**Kick-off: HSK-A63 side lock end mill holder, 14 mm**

Job shops that rough steel and drill on machining centres want a holder for flatted 14 mm cutters that cannot turn or creep out in the cut. We will make 1,500 a year, as a mid-priced product.

**It must fit**
- Spindle, tool changer and magazine: HSK-A63 to ISO 12164-1, drawn in with 18 kN. Some customers add a 10 mm data chip to DIN 69873.
- Cutters: DIN 1835 B, 14 h6 shank, 45 mm long, with one flat 8 mm long and 1.3 mm deep, centred 22.5 mm from the shank's end.
- Coolant: the drawbar's seal takes a 12 mm tube to DIN 69895. Supply is up to 60 bar, and it must reach cutters that have their own channels.

**Targets**
- Gauge length 80 ±0.1 mm, to match customers' existing tool lists.
- The front 45 mm must stay within a 50 mm circle, to reach into pockets and past clamps.
- At most 1.35 kg without the cutter.
- Cutting torque 35 N m. Side force 2.5 kN, taken at the holder's front face.
- 20,000 rpm at balance grade G2.5 with a cutter shank fitted.
- The cutter's seat runs true to the spindle taper within 0.01 mm.
- A setter changes the cutter with one ordinary hand key, 150 mm long, and at most 150 N of hand force.
- It lives in coolant and chips, then lies on open racks for weeks. Light oiling is acceptable; rust on the outside is not.

**Our shop**
We are a toolholder maker, cutting and grinding steel in small batches. Our mills have three axes, and this volume will not pay for dedicated dies.

**Design reasoning**

## What the spindle and the cutter ask

The spindle end is fixed by ISO 12164-1 and the cutter end by DIN 1835 B. My freedom lies in the nose between them, the locking, the balance and the steel. Positions below are measured from the flange face, which seats on the spindle.

- **Side force:** 2.5 kN × 80 mm = 200 N m at the flange face.
- **Draw-in:** 18 kN pulls on the inner shoulder and stretches the hollow taper.
- **Torque:** 35 N m passes from the shank's flat to the spindle.
- **Speed:** 2.5 mm/s ÷ 2,094 rad/s = 1.19 µm. On 1,200 g that allows 1.4 g mm of unbalance.

The flange seat runs from about 49 to 62.2 mm diameter. With the whole pull on the face, one edge starts to lift at 18 kN × (62.2² + 49²) ÷ (8 × 62.2) mm = 227 N m. That is above 200 N m, but seating the taper uses up part of the pull, and the taper in turn carries part of the moment, so the margin has to be tested.

## One body, one screw, a 44 mm nose

| Choice | Option | Result |
|---|---|---|
| Build | Taper shank with a separate nose | A second fit uses up part of the 0.01 mm run-out. Rejected |
| | One solid body | Bore and taper can be ground true to each other. Chosen |
| Lock | Two M12 screws | Their centres must be over 12 mm apart and the flat has 8 mm, so one would stand on the round shank. Rejected |
| | One M12 screw | Stands in the middle of the flat. Chosen |
| Nose | 50 mm, the limit | Adds π/4 × (50² − 44²) × 51 mm³ of steel, 0.18 kg, giving 1.38 kg. Too heavy |
| | 38 mm | The edge of a 16 mm long screw would sweep 3.3 mm outside the nose. Rejected |
| | 44 mm | The tight screw's edge sweeps only 0.3 mm outside the nose, well within the 50 mm circle. Chosen |

The nose reaches 51 mm forward of its 3 mm fillet at the flange, and its last 6 mm narrow to 31 mm at the front face. Bending at the fillet is 2.5 kN × 51 mm ÷ 8,350 mm³ = 15 MPa, so stiffness matters more than strength.

## Holding the cutter by its flat

The bore is 14 H5 and 48 mm deep, with a 14.6 mm relief at its floor for the grinding wheel. A 45 mm shank fits fully inside with 3 mm to spare. The screw sits 57.5 mm ahead of the flange face, over the flat.

At 20 N m the screw presses with about 20 ÷ (0.2 × 0.012) = 8.3 kN. Three things have to hold:

- **Turning:** the 7.9 mm tip resists at its edge and the far wall adds friction: 8.3 kN × (3.95 + 0.15 × 7) mm = 42 N m, against 35.
- **Tilting toward the screw:** the side force gives 2.5 × 45 = 113 N m about the shank's inner end. The screw gives 8.3 × 22.5 = 187 N m.
- **Creeping out:** the tip has only 0.1 mm of play along the flat before its 45° cone meets the ramp.

The screw engages about 12 mm of thread, one diameter. One turn back moves it 1.75 mm, which clears the bore by 0.45 mm. At 20,000 rpm a 10 g screw centred 13.7 mm from the axis pulls outward with 0.6 kN, a small part of its preload.

The nose has a flat on the screw side, so that drill and tap start square. An equal flat opposite keeps the pair in balance. They are 40 mm apart and also serve to clock the body in later set-ups.

## A thin taper that must not crack

The spindle's jaws need a 40 mm undercut inside the taper. This leaves a wall of about 3.5 mm beside the clamping shoulder. The draw-in force stretches it at 18,000 N ÷ 472 mm² = 38 MPa, before local bending.

The taper and shoulder need a hard skin because they rub at every tool change. A steel hardened right through to 60 HRC would leave this wall brittle. I choose 20MnCr5 with a 0.8 mm case, which keeps about 2 mm of tough core. Loaded corners get radii: 1.2 mm at the shoulder and 1.5 mm at the drive slots' floors.

## Coolant past an unsealed screw

A bought DIN 69895 tube and nut screw into an M18 × 1 port, whose floor is 22 mm ahead of the flange face. An O-ring seals the tube's collar on that floor. The nut stops on steel, so the ring is squeezed from 1.5 to 1.2 mm whatever the tightening torque. The nut ends 0.5 mm below the cavity floor, clear of the drawbar.

An 8 mm passage leads on to the bore. The shank covers the screw hole and 16.5 mm of bore behind it, so the thread has no seal of its own. A little seepage along the shank is accepted.

## Balance with the screw in place

The chip pocket, the 18 mm magazine slot (the other is 16) and the 10 mm deep drive slot (the other is 6) leave one side light. Two 6.8 mm blind holes beside the index notch offset this, 8 mm ahead of the face. A third, 66 mm ahead, works against the couple.

The holes are sized with the screw tight on a flatted shank. Machining scatter is still larger than the limit, so each body is trimmed on the balancer with its own screw and a setting shank. We trim for 25,000 rpm, which allows 1.1 g mm.

All this is with the chip pocket empty. A data chip sits about 28 mm from the axis, where 0.05 g makes 1.4 g mm, and any chip weighs several times that. A holder ordered with a chip therefore gets it before balancing and is trimmed with the chip in its pocket. One that gets its chip later must be rebalanced. The balance holes are drawn for the plain holder, with the pocket empty.

## Pieces and how they are made

| Piece | Material | Process | What it asks of the shape |
|---|---|---|---|
| Body, 1 | 20MnCr5 | Turned from bar in two chuckings, milled and drilled, carburised, blackened, ground, balanced | Wheel run-outs behind taper and bore; cutter radii in slot floors; standard drill sizes |
| Lock screw M12 × 16, 1 | 42CrMo4, 45H | Bought | Tip just under the flat's 8 mm |
| Coolant tube, 1 | Stainless 420 | Bought with its nut | Flat, smooth port floor |
| Tube nut M18 × 1, 1 | 42CrMo4 | Bought with the tube | Thread relief at the port floor |
| O-ring 11 × 1.5, 2 | FKM, 90 Shore A | Bought | Closed groove with room for the rubber |

Bar of 65 mm by 114 mm weighs 3.0 kg, so over half becomes chips. A forging would save steel but needs the dies that 1,500 a year will not pay for. Every milled feature can be reached on three axes by turning the body between set-ups.

Both threads are cut before carburising and stopped off with paste, so they stay tough. Blackening comes before grinding, which leaves the mating faces bright and to size.

## Order of assembly

1. Wash and demagnetise the body, and check the cross holes for burrs.
2. Oil the lock screw it was balanced with, and run it in.
3. Put one O-ring on the tube's front spigot and one on its neck, then slide the nut over.
4. Screw this unit in through the hollow taper with a two-lug socket until it seats.
5. Clamp a test shank, check run-out and balance, oil and box.

## Check against the brief

| Target | Verdict |
|---|---|
| HSK-A63 fit, changer, data chip | Met as drawn; the taper is to be gauged on each body |
| DIN 1835 B shank | Met: 14 H5 bore, screw over the flat |
| Gauge length 80 ±0.1 mm | Met as drawn: 80 mm, front face held to 0.05 mm |
| Front 45 mm within 50 mm | Met: 44 mm nose, 44.6 mm swept by the tight screw's edge |
| At most 1.35 kg | Met: about 1.2 kg |
| 35 N m | To be tested: 42 N m by calculation, but the screw's force and the friction both vary |
| 2.5 kN at the front face | To be tested: 200 N m against 227 N m at first lift, less what seating the taper takes |
| 20,000 rpm, G2.5 | To be tested on each holder; missed if a chip is added after trimming |
| Seat true within 0.01 mm | To be tested; toleranced to 0.005 mm |
| Coolant at 60 bar | To be tested; the tube unit is ordered for 70 bar |
| One key, at most 150 N | Met: 20 N m ÷ 0.15 m = 133 N |
| No rust on the outside | To be tested; the bright ground faces depend on oil |
| Mid-priced | Not costed |

**Trade-offs I accept**
- The screw pushes the cutter to one side by half the play, up to 0.0095 mm. This suits roughing and drilling, not fine finishing.
- A replacement screw only 0.1 g lighter shifts the balance by 1.4 g mm, the whole allowance. A holder with a new screw must be rebalanced before it runs at top speed.
- There is no length stop; the flat sets the cutter's position. The holder takes one shank size only.

design.py (build123d, millimetres) builds the pieces and their assembly, and ends with product, the parts list, where each made piece names the folder of its shop programs. Its other words: bodies: what moves as one, the first standing still; joints: a tree, each at 0 in the pose drawn; stops: copies that meet at the end of a range; order: each copy with the way it comes from, and how far; show: about six seconds of the product at work; stands: false if it is held, hung or bolted down; mounted: what a wall, door or bench holds; comes_out: pulls right out; spins: how it spins; part_of: the larger machine; yearly: how many are made in a year; spec: the ratings, loads, sizes and flows of such a product; tolerances: datums, sizes and fits that matter, by piece.

FILE: design.py
"""HSK-A63 side lock end mill holder for flatted 14 mm shanks, with its coolant tube."""
from math import cos, hypot, radians, sqrt, tan

from build123d import *


# The body's z runs from the flange face toward the nose; the lock screw is on its -y side.
# Hollow shank, ISO 12164-1 HSK-A63
SHANK_L, TAPER, TAPER_D, TAPER_Z, TAPER_CHECK_Z, SHANK_ROUND = 32, 9.98, 48.01, -6.3, -21, 1.2
RELIEF_D, RELIEF_L, RELIEF_R = 47.8, 2.5, 0.6  # wheel run-out at the face
CAVITY_D, CAVITY_Z, CAVITY_R = 34, 10, 1.5
UNDERCUT_D, UNDERCUT_Z, UNDERCUT_R = 40, -3, 8  # room for the spindle's jaws
SHOULDER_Z, SHOULDER_ANGLE, SHOULDER_R = -18.13, 30, 1.2  # the jaws pull here
DRIVE_W, DRIVE_X, DRIVE_FLARE, DRIVE_R, DRIVE_LEAD = 12.54, 20.75, 2.9, 1.5, 1
DRIVE_DEPTH = {1: 6, -1: 10}  # by side of x
ACCESS_D, ACCESS_Z = 7.5, -9

# Flange, ISO 12164-1 HSK-A63
FLANGE_D, FLANGE_L = 63, 26
GROOVE_Z, GROOVE_D, GROOVE_W, FLANK_D, FLANK_ANGLE, FLANK_EDGE = 18, 55, 3.75, 57.8, 30, 0.15
SLOT_W = {1: 16, -1: 18}  # magazine slots, by side of x
SLOT_X, SLOT_Z, FLOOR_R = 26.5, 5, 0.8
NOTCH_XY, NOTCH_R, NOTCH_ANGLE, NOTCH_EDGE, NOTCH_FLANK_EDGE = 20, 6, 45, 0.8, 0.6
CHIP_D, CHIP_Z, CHIP_Y = 10, 7, 26.3  # DIN 69873 data chip pocket
EDGE, MOUTH, ROOT_R = 0.4, 0.5, 0.5  # chamfers on edges and bores; radius in grooves

# Nose, for a DIN 1835-B shank
GAUGE_L, NOSE_D, FACE_D, CONE_L, NOSE_ROUND, NOSE_FILLET = 80, 44, 31, 6, 2, 3
FLAT_Y, FLAT_Z = 20, 31.5  # the upper flat balances the one at the screw
BORE_D = 14
BORE_L, BORE_RELIEF_D, BORE_RELIEF_L = 48, 14.6, 2.5
CUTTER_L, CUTTER_FLAT = 45, 1.3  # the shank's length, and the depth of the 8 wide flat in its middle
SCREW_Z = GAUGE_L - CUTTER_L / 2  # over the flat; the shank covers the hole and keeps the coolant from it
SCREW_D, SCREW_PITCH, SCREW_SINK_D, KEY_AF, KEY_DEPTH = 12, 1.75, 12.4, 6, 6
LOCK_L, LOCK_TIP = 16, 7.9

# Balancing holes in two planes, sized for the holder with its screw tight on a flatted shank
BALANCE_GRADE, TOP_RPM = "ISO 21940-11 G2.5", 25000
BALANCE_D, BALANCE_Z, BALANCE_SPREAD, BALANCE_POINT = 6.8, 8, 19, 2
# Angle, radius, z and depth
BALANCE_HOLES = [(NOTCH_ANGLE - BALANCE_SPREAD, FLANGE_D / 2, BALANCE_Z, 8.7),
                 (NOTCH_ANGLE + BALANCE_SPREAD, FLANGE_D / 2, BALANCE_Z, 5.1),
                 (186, NOSE_D / 2, 66, 5)]

# Coolant port, and the DIN 69895 tube that is bought with its nut
PORT_D, PORT_PITCH, PORT_Z, PORT_RELIEF_D, PORT_RELIEF_L = 18, 1, 22, 18.4, 2
PASSAGE_D = 8
TUBE_D, TUBE_L, LAND_L, TIP_D, TIP_L = 11.97, 36, 16, 10.6, 2  # the land is 12 f8
NECK_D, NECK_RAMP, COLLAR_Z, COLLAR_L = 11, 1, 1, 2.5
COLLAR_D, NUT_RECESS_D = 14.95, 15  # play for the tube to tilt, too little for the O-ring to creep into
SPIGOT_D, LIP_D, LIP_L = 11.4, 11.7, 0.15  # the front O-ring is stretched on the spigot, behind a lip
RING_BORE, CORD, GLAND_L = 11, 1.5, 1.2  # O-ring bore, and its cord free and squeezed
NUT_L, NUT_BORE, NUT_EDGE, LUG_W, LUG_DEPTH = 11.5, 12.1, 0.7, 4, 2.5
POCKET_L, POCKET_MOUTH_D, POCKET_LEAD = 2.8, 14.1, 0.8  # for the rear O-ring

RIM, NOSE, JAW_R = FLANGE_D / 2, NOSE_D / 2, (CAVITY_D + UNDERCUT_D) / 4
BORE_FLOOR = GAUGE_L - BORE_L
BORE_END = BORE_FLOOR + BORE_RELIEF_L + (BORE_RELIEF_D - BORE_D) / 2
THREAD_END = PORT_Z - PORT_RELIEF_L - (PORT_RELIEF_D - PORT_D) / 2
SHOULDER_L = (UNDERCUT_D - CAVITY_D) / 2 * tan(radians(SHOULDER_ANGLE))
NUT_RECESS_L, POCKET_D = GLAND_L + COLLAR_L, NECK_D + 2 * GLAND_L
LOCK_R = BORE_D / 2 - CUTTER_FLAT  # the screw's tip from the axis, when tight
STANDING = (Align.CENTER, Align.CENTER, Align.MIN)


def taper_r(z):
    return (TAPER_D + (z - TAPER_Z) / TAPER) / 2


def flank_z(r, side):
    """The gripper groove's front (1) or rear (-1) flank at radius r."""
    return GROOVE_Z + side * (GROOVE_W / 2 + (r - FLANK_D / 2) * tan(radians(FLANK_ANGLE)))


def flank_edge(side):
    """Two points of the narrow chamfer between that flank and the rim: on the flank, and outside the rim."""
    r, z = RIM - FLANK_EDGE, flank_z(RIM - FLANK_EDGE, side)
    return [(r, z), (r + tan(radians(FLANK_ANGLE)), z + side)]


def outline(*corners):
    """A closed sketch through the corners; a third number rounds that corner."""
    with BuildSketch() as sketch:
        Polygon(*[c[:2] for c in corners], align=None)
        for x, y, radius in (c for c in corners if len(c) == 3):
            fillet(sketch.vertices().sort_by_distance((x, y, 0))[0], radius)
    return sketch.sketch


def radial(angle, r, z):
    """A place on the body whose own z points away from the axis."""
    return Rot(Z=angle) * Pos(r, 0, z) * Rot(Y=90)


def notch_flank(side):
    """Where the notch's corner meets a flank of the groove: x runs up the flank, z into the groove."""
    r = hypot(NOTCH_XY, NOTCH_XY)
    return Rot(Z=NOTCH_ANGLE) * Pos(r, 0, flank_z(r, side)) * Rot(X=90 + 90 * side) * Rot(Y=FLANK_ANGLE)


def drive_slot(side, wider=0):
    """A drive slot seen from the rear, flared to clear the root of the spindle's key."""
    x, y, flare = side * (DRIVE_X - wider), DRIVE_W / 2 + wider, DRIVE_FLARE - wider
    return outline((0, y), (x, y, flare), (x, RIM), (side * RIM, RIM),
                   (side * RIM, -RIM), (x, -RIM), (x, -y, flare), (0, -y))


def make_body():
    with BuildPart() as body:
        # Taper, flange with gripper groove, and nose
        with BuildSketch(Plane.XZ):
            rear, front = GROOVE_Z - GROOVE_W / 2, GROOVE_Z + GROOVE_W / 2
            add(outline(
                (0, -SHANK_L), (taper_r(-SHANK_L), -SHANK_L, SHANK_ROUND), (taper_r(-RELIEF_L), -RELIEF_L),
                (RELIEF_D / 2, -RELIEF_L / 2), (RELIEF_D / 2, 0, RELIEF_R), (RIM - EDGE, 0), (RIM, EDGE),
                (RIM, flank_z(RIM, -1)), (FLANK_D / 2, rear), (GROOVE_D / 2, rear, ROOT_R),
                (GROOVE_D / 2, front, ROOT_R), (FLANK_D / 2, front), (RIM, flank_z(RIM, 1)),
                (RIM, FLANGE_L - EDGE), (RIM - EDGE, FLANGE_L), (NOSE, FLANGE_L, NOSE_FILLET),
                (NOSE, GAUGE_L - CONE_L, NOSE_ROUND), (FACE_D / 2, GAUGE_L), (0, GAUGE_L)))
        revolve(axis=Axis.Z)

        # Clamping cavity, coolant port, passage and tool bore, with their reliefs
        with BuildSketch(Plane.XZ):
            add(outline(
                (0, -SHANK_L), (CAVITY_D / 2 + MOUTH, -SHANK_L), (CAVITY_D / 2, MOUTH - SHANK_L),
                (CAVITY_D / 2, SHOULDER_Z - SHOULDER_L / 2), (UNDERCUT_D / 2, SHOULDER_Z + SHOULDER_L / 2, SHOULDER_R),
                (UNDERCUT_D / 2, UNDERCUT_Z, UNDERCUT_R), (CAVITY_D / 2, 0), (CAVITY_D / 2, CAVITY_Z, CAVITY_R),
                (PORT_D / 2, CAVITY_Z), (PORT_D / 2, THREAD_END), (PORT_RELIEF_D / 2, PORT_Z - PORT_RELIEF_L),
                (PORT_RELIEF_D / 2, PORT_Z, ROOT_R), (PASSAGE_D / 2, PORT_Z), (PASSAGE_D / 2, BORE_FLOOR),
                (BORE_RELIEF_D / 2, BORE_FLOOR, ROOT_R), (BORE_RELIEF_D / 2, BORE_FLOOR + BORE_RELIEF_L),
                (BORE_D / 2, BORE_END), (BORE_D / 2, GAUGE_L - MOUTH), (BORE_D / 2 + MOUTH, GAUGE_L), (0, GAUGE_L)))
        revolve(axis=Axis.Z, mode=Mode.SUBTRACT)

        # Magazine slots, chamfered along the rim, the front face and the groove's flanks
        for side, width in SLOT_W.items():
            with BuildPart(mode=Mode.SUBTRACT) as slot:
                with BuildSketch(Plane.YZ.offset(side * SLOT_X)), Locations((0, FLANGE_L)):
                    SlotOverall(2 * (FLANGE_L - SLOT_Z), width, rotation=90)
                extrude(amount=side * width)
                fillet(slot.faces().sort_by_distance((0, 0, FLANGE_L))[0].edges(), FLOOR_R)
            chamfer(body.edges(Select.NEW).filter_by(lambda e: abs(e.center().Z - GROOVE_Z) > GROOVE_W - EDGE), EDGE)
            vee = [(side * x, flank_z(hypot(x, width / 2), flank) + flank * MOUTH)
                   for x, flank in ((SLOT_X + 1, 1), (RIM, 1), (RIM, -1), (SLOT_X + 1, -1))]
            with BuildSketch(Plane.XZ.offset(width / 2)):
                Polygon(*vee, align=None)
            bevel = extrude(amount=MOUTH, taper=45, mode=Mode.SUBTRACT)
            mirror(bevel, about=Plane.XZ, mode=Mode.SUBTRACT)

        # Drive slots with their lead-ins
        for side, depth in DRIVE_DEPTH.items():
            with BuildPart(mode=Mode.SUBTRACT) as drive:
                with BuildSketch(Plane.XY.offset(-SHANK_L)):
                    add(drive_slot(side))
                extrude(amount=depth)
                fillet(drive.faces().sort_by(Axis.Z)[-1].edges(), DRIVE_R)
                for z, wider in ((0, DRIVE_LEAD), (DRIVE_LEAD, 0)):
                    with BuildSketch(Plane.XY.offset(z - SHANK_L)):
                        add(drive_slot(side, wider))
                loft(ruled=True)

        # Index notch, chamfered on the front face and on the groove's flanks
        with BuildPart(mode=Mode.SUBTRACT) as notch:
            with BuildSketch(Plane.YZ.offset(NOTCH_XY)), Locations((NOTCH_XY + NOTCH_R, FLANGE_L)):
                SlotOverall(2 * (FLANGE_L - SLOT_Z), 2 * NOTCH_R, rotation=90)
            extrude(amount=NOTCH_R)
            fillet(notch.faces().sort_by(Axis.X)[0].edges(), FLOOR_R)
        chamfer(body.edges(Select.NEW).group_by(Axis.Z)[-1], NOTCH_EDGE)
        spread = NOTCH_R * cos(radians(FLANK_ANGLE))
        for side in (1, -1):
            with BuildSketch(Plane(notch_flank(side)).offset(-NOTCH_FLANK_EDGE)):
                add(outline((0, 0, FLOOR_R), (NOTCH_R, -spread), (NOTCH_R, spread)))
            extrude(amount=NOTCH_FLANK_EDGE, taper=-45, mode=Mode.SUBTRACT)

        # Edges of the gripper groove
        with BuildSketch(Plane.XZ):
            add(outline(*flank_edge(-1), *reversed(flank_edge(1))))
        revolve(axis=Axis.Z, mode=Mode.SUBTRACT)

        # Flats along the nose
        with BuildSketch(Plane.YZ), Locations((FLAT_Y, FLAT_Z), (-FLAT_Y - NOSE, FLAT_Z)):
            RectangleRounded(NOSE, GAUGE_L, FLOOR_R, align=Align.MIN)
        extrude(amount=NOSE, both=True, mode=Mode.SUBTRACT)

        # Access holes, balancing holes, chip pocket and M12 thread
        with Locations([radial(angle, taper_r(ACCESS_Z), ACCESS_Z) for angle in (0, 180)]):
            CounterSinkHole(ACCESS_D / 2, ACCESS_D / 2 + MOUTH, ACCESS_D, 90)
        for angle, r, z, depth in BALANCE_HOLES:
            with Locations(radial(angle, r, z)):
                CounterSinkHole(BALANCE_D / 2, BALANCE_D / 2 + EDGE, depth, 90)
                with Locations((0, 0, -depth - BALANCE_POINT)):
                    Cone(0, BALANCE_D / 2, BALANCE_POINT, align=STANDING, mode=Mode.SUBTRACT)
        with Locations(radial(-90, RIM, CHIP_Z)):
            CounterSinkHole(CHIP_D / 2, CHIP_D / 2 + MOUTH, RIM - CHIP_Y, 90)
        with Locations(radial(-90, FLAT_Y, SCREW_Z)):
            CounterSinkHole(SCREW_D / 2, SCREW_SINK_D / 2, FLAT_Y, 90)
    return body.part


def make_lock_screw():
    """DIN 1835-B: the flat tip and its 45 degree cone fit the flat of the shank."""
    with BuildPart() as screw:
        with Locations((0, 0, -LOCK_L)):
            Cylinder(SCREW_D / 2, LOCK_L, align=STANDING)
        chamfer(screw.edges().sort_by(Axis.Z)[0], (SCREW_D - LOCK_TIP) / 2)
        chamfer(screw.edges().sort_by(Axis.Z)[-1], SCREW_PITCH / 2)
        with BuildSketch():
            RegularPolygon(KEY_AF / 2, 6, major_radius=False)
        extrude(amount=-KEY_DEPTH, mode=Mode.SUBTRACT)
    return screw.part


def make_coolant_tube():
    """One O-ring seals the collar's face, the other centres the neck; the ground land enters the drawbar."""
    with BuildPart() as tube:
        with BuildSketch(Plane.XZ):
            add(outline(
                (PASSAGE_D / 2, 0), (LIP_D / 2, 0), (LIP_D / 2, LIP_L), (SPIGOT_D / 2, 2 * LIP_L),
                (SPIGOT_D / 2, COLLAR_Z), (COLLAR_D / 2, COLLAR_Z),
                (COLLAR_D / 2, COLLAR_Z + COLLAR_L), (NECK_D / 2, COLLAR_Z + COLLAR_L, ROOT_R),
                (NECK_D / 2, TUBE_L - LAND_L - NECK_RAMP), (TUBE_D / 2, TUBE_L - LAND_L),
                (TUBE_D / 2, TUBE_L - TIP_L), (TIP_D / 2, TUBE_L), (PASSAGE_D / 2, TUBE_L)))
        revolve(axis=Axis.Z)
    return tube.part


def make_tube_nut():
    """M18 x 1 outside; it bottoms on the port's floor, and its step holds the collar against the coolant."""
    with BuildPart() as nut:
        Cylinder(PORT_D / 2, NUT_L, align=STANDING)
        chamfer(nut.edges().filter_by(GeomType.CIRCLE), NUT_EDGE)
        Hole(NUT_BORE / 2)
        Cylinder(NUT_RECESS_D / 2, NUT_RECESS_L, align=STANDING, mode=Mode.SUBTRACT)
        Cylinder(POCKET_D / 2, NUT_RECESS_L + POCKET_L, align=STANDING, mode=Mode.SUBTRACT)
        with Locations((0, 0, NUT_RECESS_L)):
            Cone(POCKET_MOUTH_D / 2, POCKET_D / 2, POCKET_LEAD, align=STANDING, mode=Mode.SUBTRACT)
        with Locations((0, 0, NUT_L - LUG_DEPTH)):
            Box(2 * PORT_D, LUG_W, LUG_DEPTH, align=STANDING, mode=Mode.SUBTRACT)
    return nut.part


def make_o_ring():
    """At its free size."""
    with BuildPart() as ring:
        Torus((RING_BORE + CORD) / 2, CORD / 2)
    return ring.part


if __name__ == "__main__":
    lying = Plane((0, 0, RIM), x_dir=(0, -1, 0), z_dir=(-1, 0, 0)).location
    port = lying * Pos(0, 0, PORT_Z) * Rot(X=180)
    o_ring = make_o_ring()
    assembly = Compound(children=[
        lying * make_body(),  # Body-1
        lying * radial(-90, LOCK_R + LOCK_L, SCREW_Z) * make_lock_screw(),  # Lock screw-1
        port * Pos(0, 0, GLAND_L - COLLAR_Z) * make_coolant_tube(),  # Coolant tube-1
        port * make_tube_nut(),  # Tube nut-1
        *[port * Pos(0, 0, z) * o_ring for z in (GLAND_L / 2, NUT_RECESS_L + (POCKET_LEAD + POCKET_L) / 2)],  # O-ring
    ])

# The screw is tight on a cutter at 0; it comes right out, and in an empty bore it runs on to the far wall
FAR_WALL = sqrt(BORE_D ** 2 - SCREW_D ** 2) / 2 + (SCREW_D - LOCK_TIP) / 2
SCREW_RANGE = [round(360 * mm / SCREW_PITCH) for mm in (LOCK_R - NOSE, LOCK_R + FAR_WALL)]
TUBE_UNIT = f"DIN 69895 coolant tube for HSK63, with nut M{PORT_D}x{PORT_PITCH}, for 70 bar"
product = {
    "name": "HSK-A63 side lock end mill holder, 14 x 80",
    "yearly": 1500,
    "part_of": "milling machine spindle",
    "stands": False,
    "mounted": ["Body-1"],
    "pieces": {
        # One finish, though the faces that are ground after blackening are bright
        "Body": {"folder": "body", "material": "case-hardening steel 20MnCr5", "finish": "blackened steel",
                 "threads": [{"male": False, "d": PORT_D, "pitch": PORT_PITCH,
                              "from": [0, 0, CAVITY_Z], "to": [0, 0, THREAD_END]}]},
        "Coolant tube": {"bought": TUBE_UNIT, "material": "stainless steel 420", "finish": "stainless steel"},
        "Tube nut": {"bought": TUBE_UNIT, "material": "alloy steel 42CrMo4", "finish": "blackened steel",
                     "threads": [{"male": True, "d": PORT_D, "pitch": PORT_PITCH, "from": [0, 0, 0], "to": [0, 0, NUT_L]}]},
        "Lock screw": {"bought": "side lock set screw for DIN 1835-B shanks, M12x16, 45H", "finish": "blackened steel",
                       "material": "alloy steel 42CrMo4",
                       "threads": [{"male": True, "d": SCREW_D, "pitch": SCREW_PITCH,
                                    "from": [0, 0, 0], "to": [0, 0, -LOCK_L]}]},
        "O-ring": {"bought": f"ORING {RING_BORE}x{CORD}", "material": "rubber FKM 90 Shore A"},
    },
    "bodies": {"holder": ["Body-1"], "lock screw": ["Lock screw-1"]},
    "joints": [{"name": "lock screw", "type": "screw", "on": "holder", "moves": "lock screw",
                "at": [-SCREW_Z, 0, RIM - LOCK_R], "axis": [0, 0, 1], "pitch": SCREW_PITCH,
                "range": SCREW_RANGE, "comes_out": True}],
    "stops": [{"joint": "lock screw", "at": SCREW_RANGE[1], "between": ["Lock screw-1", "Body-1"]}],
    "spins": {"axis": [-1, 0, 0], "at": [0, 0, RIM]},  # not by itself: the machine's spindle carries and turns it
    "order": [  # the screw and the tube's nut are screwed in along these moves
        {"put": ["Body-1"]},
        {"put": ["Lock screw-1"], "from": [0, 0, -1], "travel": 30},
        {"group": "tube", "steps": [
            {"put": ["Coolant tube-1"]},
            {"put": ["O-ring-1"], "from": [-1, 0, 0], "travel": 10},
            {"put": ["O-ring-2"], "from": [1, 0, 0], "travel": 40},
            {"put": ["Tube nut-1"], "from": [1, 0, 0], "travel": 45}]},
        {"put": ["@tube"], "from": [1, 0, 0], "travel": 65},
    ],
    "show": [{"move": {"spin": 135}, "seconds": 1},
             {"move": {"lock screw": -1800}, "seconds": 1.5},
             {"move": {"lock screw": 0}, "seconds": 1.5},
             {"move": {"spin": 1080}, "seconds": 2, "steady": True}],
    "tolerances": {"Body": {
        "general": "ISO 2768-fH",
        "datums": [[0, RIM - 3, 0], [0, taper_r(TAPER_Z), TAPER_Z]],  # A is the flange face, B the taper
        "features": [
            # ISO 12164-1: the taper's size and angle by two diameters, the clamping shoulder, the drive slots' flanks
            *[{"at": [0, taper_r(z), z], "size": [-0.003, 0.003], "ra": 0.4} for z in (TAPER_Z, TAPER_CHECK_Z)],
            {"at": [0, JAW_R, SHOULDER_Z], "place": 0.04, "ra": 0.8},
            *[{"at": [x * CAVITY_D / 2, y * DRIVE_W / 2, depth / 2 - SHANK_L], "place": 0.02}
              for x, depth in DRIVE_DEPTH.items() for y in (1, -1)],
            # Tool bore, true to the taper; gauge length; the O-ring's seat
            {"at": [0, BORE_D / 2, GAUGE_L - CONE_L], "size": "H5", "position": 0.005, "ra": 0.4},
            {"at": [0, BORE_D - 3, GAUGE_L], "place": 0.05},
            {"at": [0, (SPIGOT_D + CORD) / 2, PORT_Z], "place": 0.1, "ra": 0.8}]}},
    "spec": {
        "size": [GAUGE_L + SHANK_L, FLANGE_D, FLANGE_D], "grams": 1200, "rpm": TOP_RPM, "balance": BALANCE_GRADE,
        "mates": [["Body-1", "HSK-A63 holder", [0, 0, RIM], [1, 0, 0]],
                  ["Body-1", "Weldon 14 holder", [-GAUGE_L, 0, RIM], [-1, 0, 0]]],
        "loads": [{"on": "Body-1", "newtons": 3000, "way": [0, 1, 0], "at": [-GAUGE_L, BORE_D / 2, RIM]},
                  # The spindle's 18 kN pull all round the shoulder, at four places
                  *[{"on": "Body-1", "newtons": 18000 / 4, "way": [1, 0, 0], "at": [-SHOULDER_Z, y, RIM + z]}
                    for y, z in ((JAW_R, 0), (0, JAW_R), (-JAW_R, 0), (0, -JAW_R))],
                  {"joint": "lock screw", "newton_metres": 20},
                  {"in": "Coolant tube-1", "bar": 70}],
        "flows": [{"of": "coolant", "bar": 70, "in": [TUBE_L - PORT_Z - 1, 0, RIM], "out": [1 - GAUGE_L, 0, RIM],
                   "bore": PASSAGE_D}],
    },
}
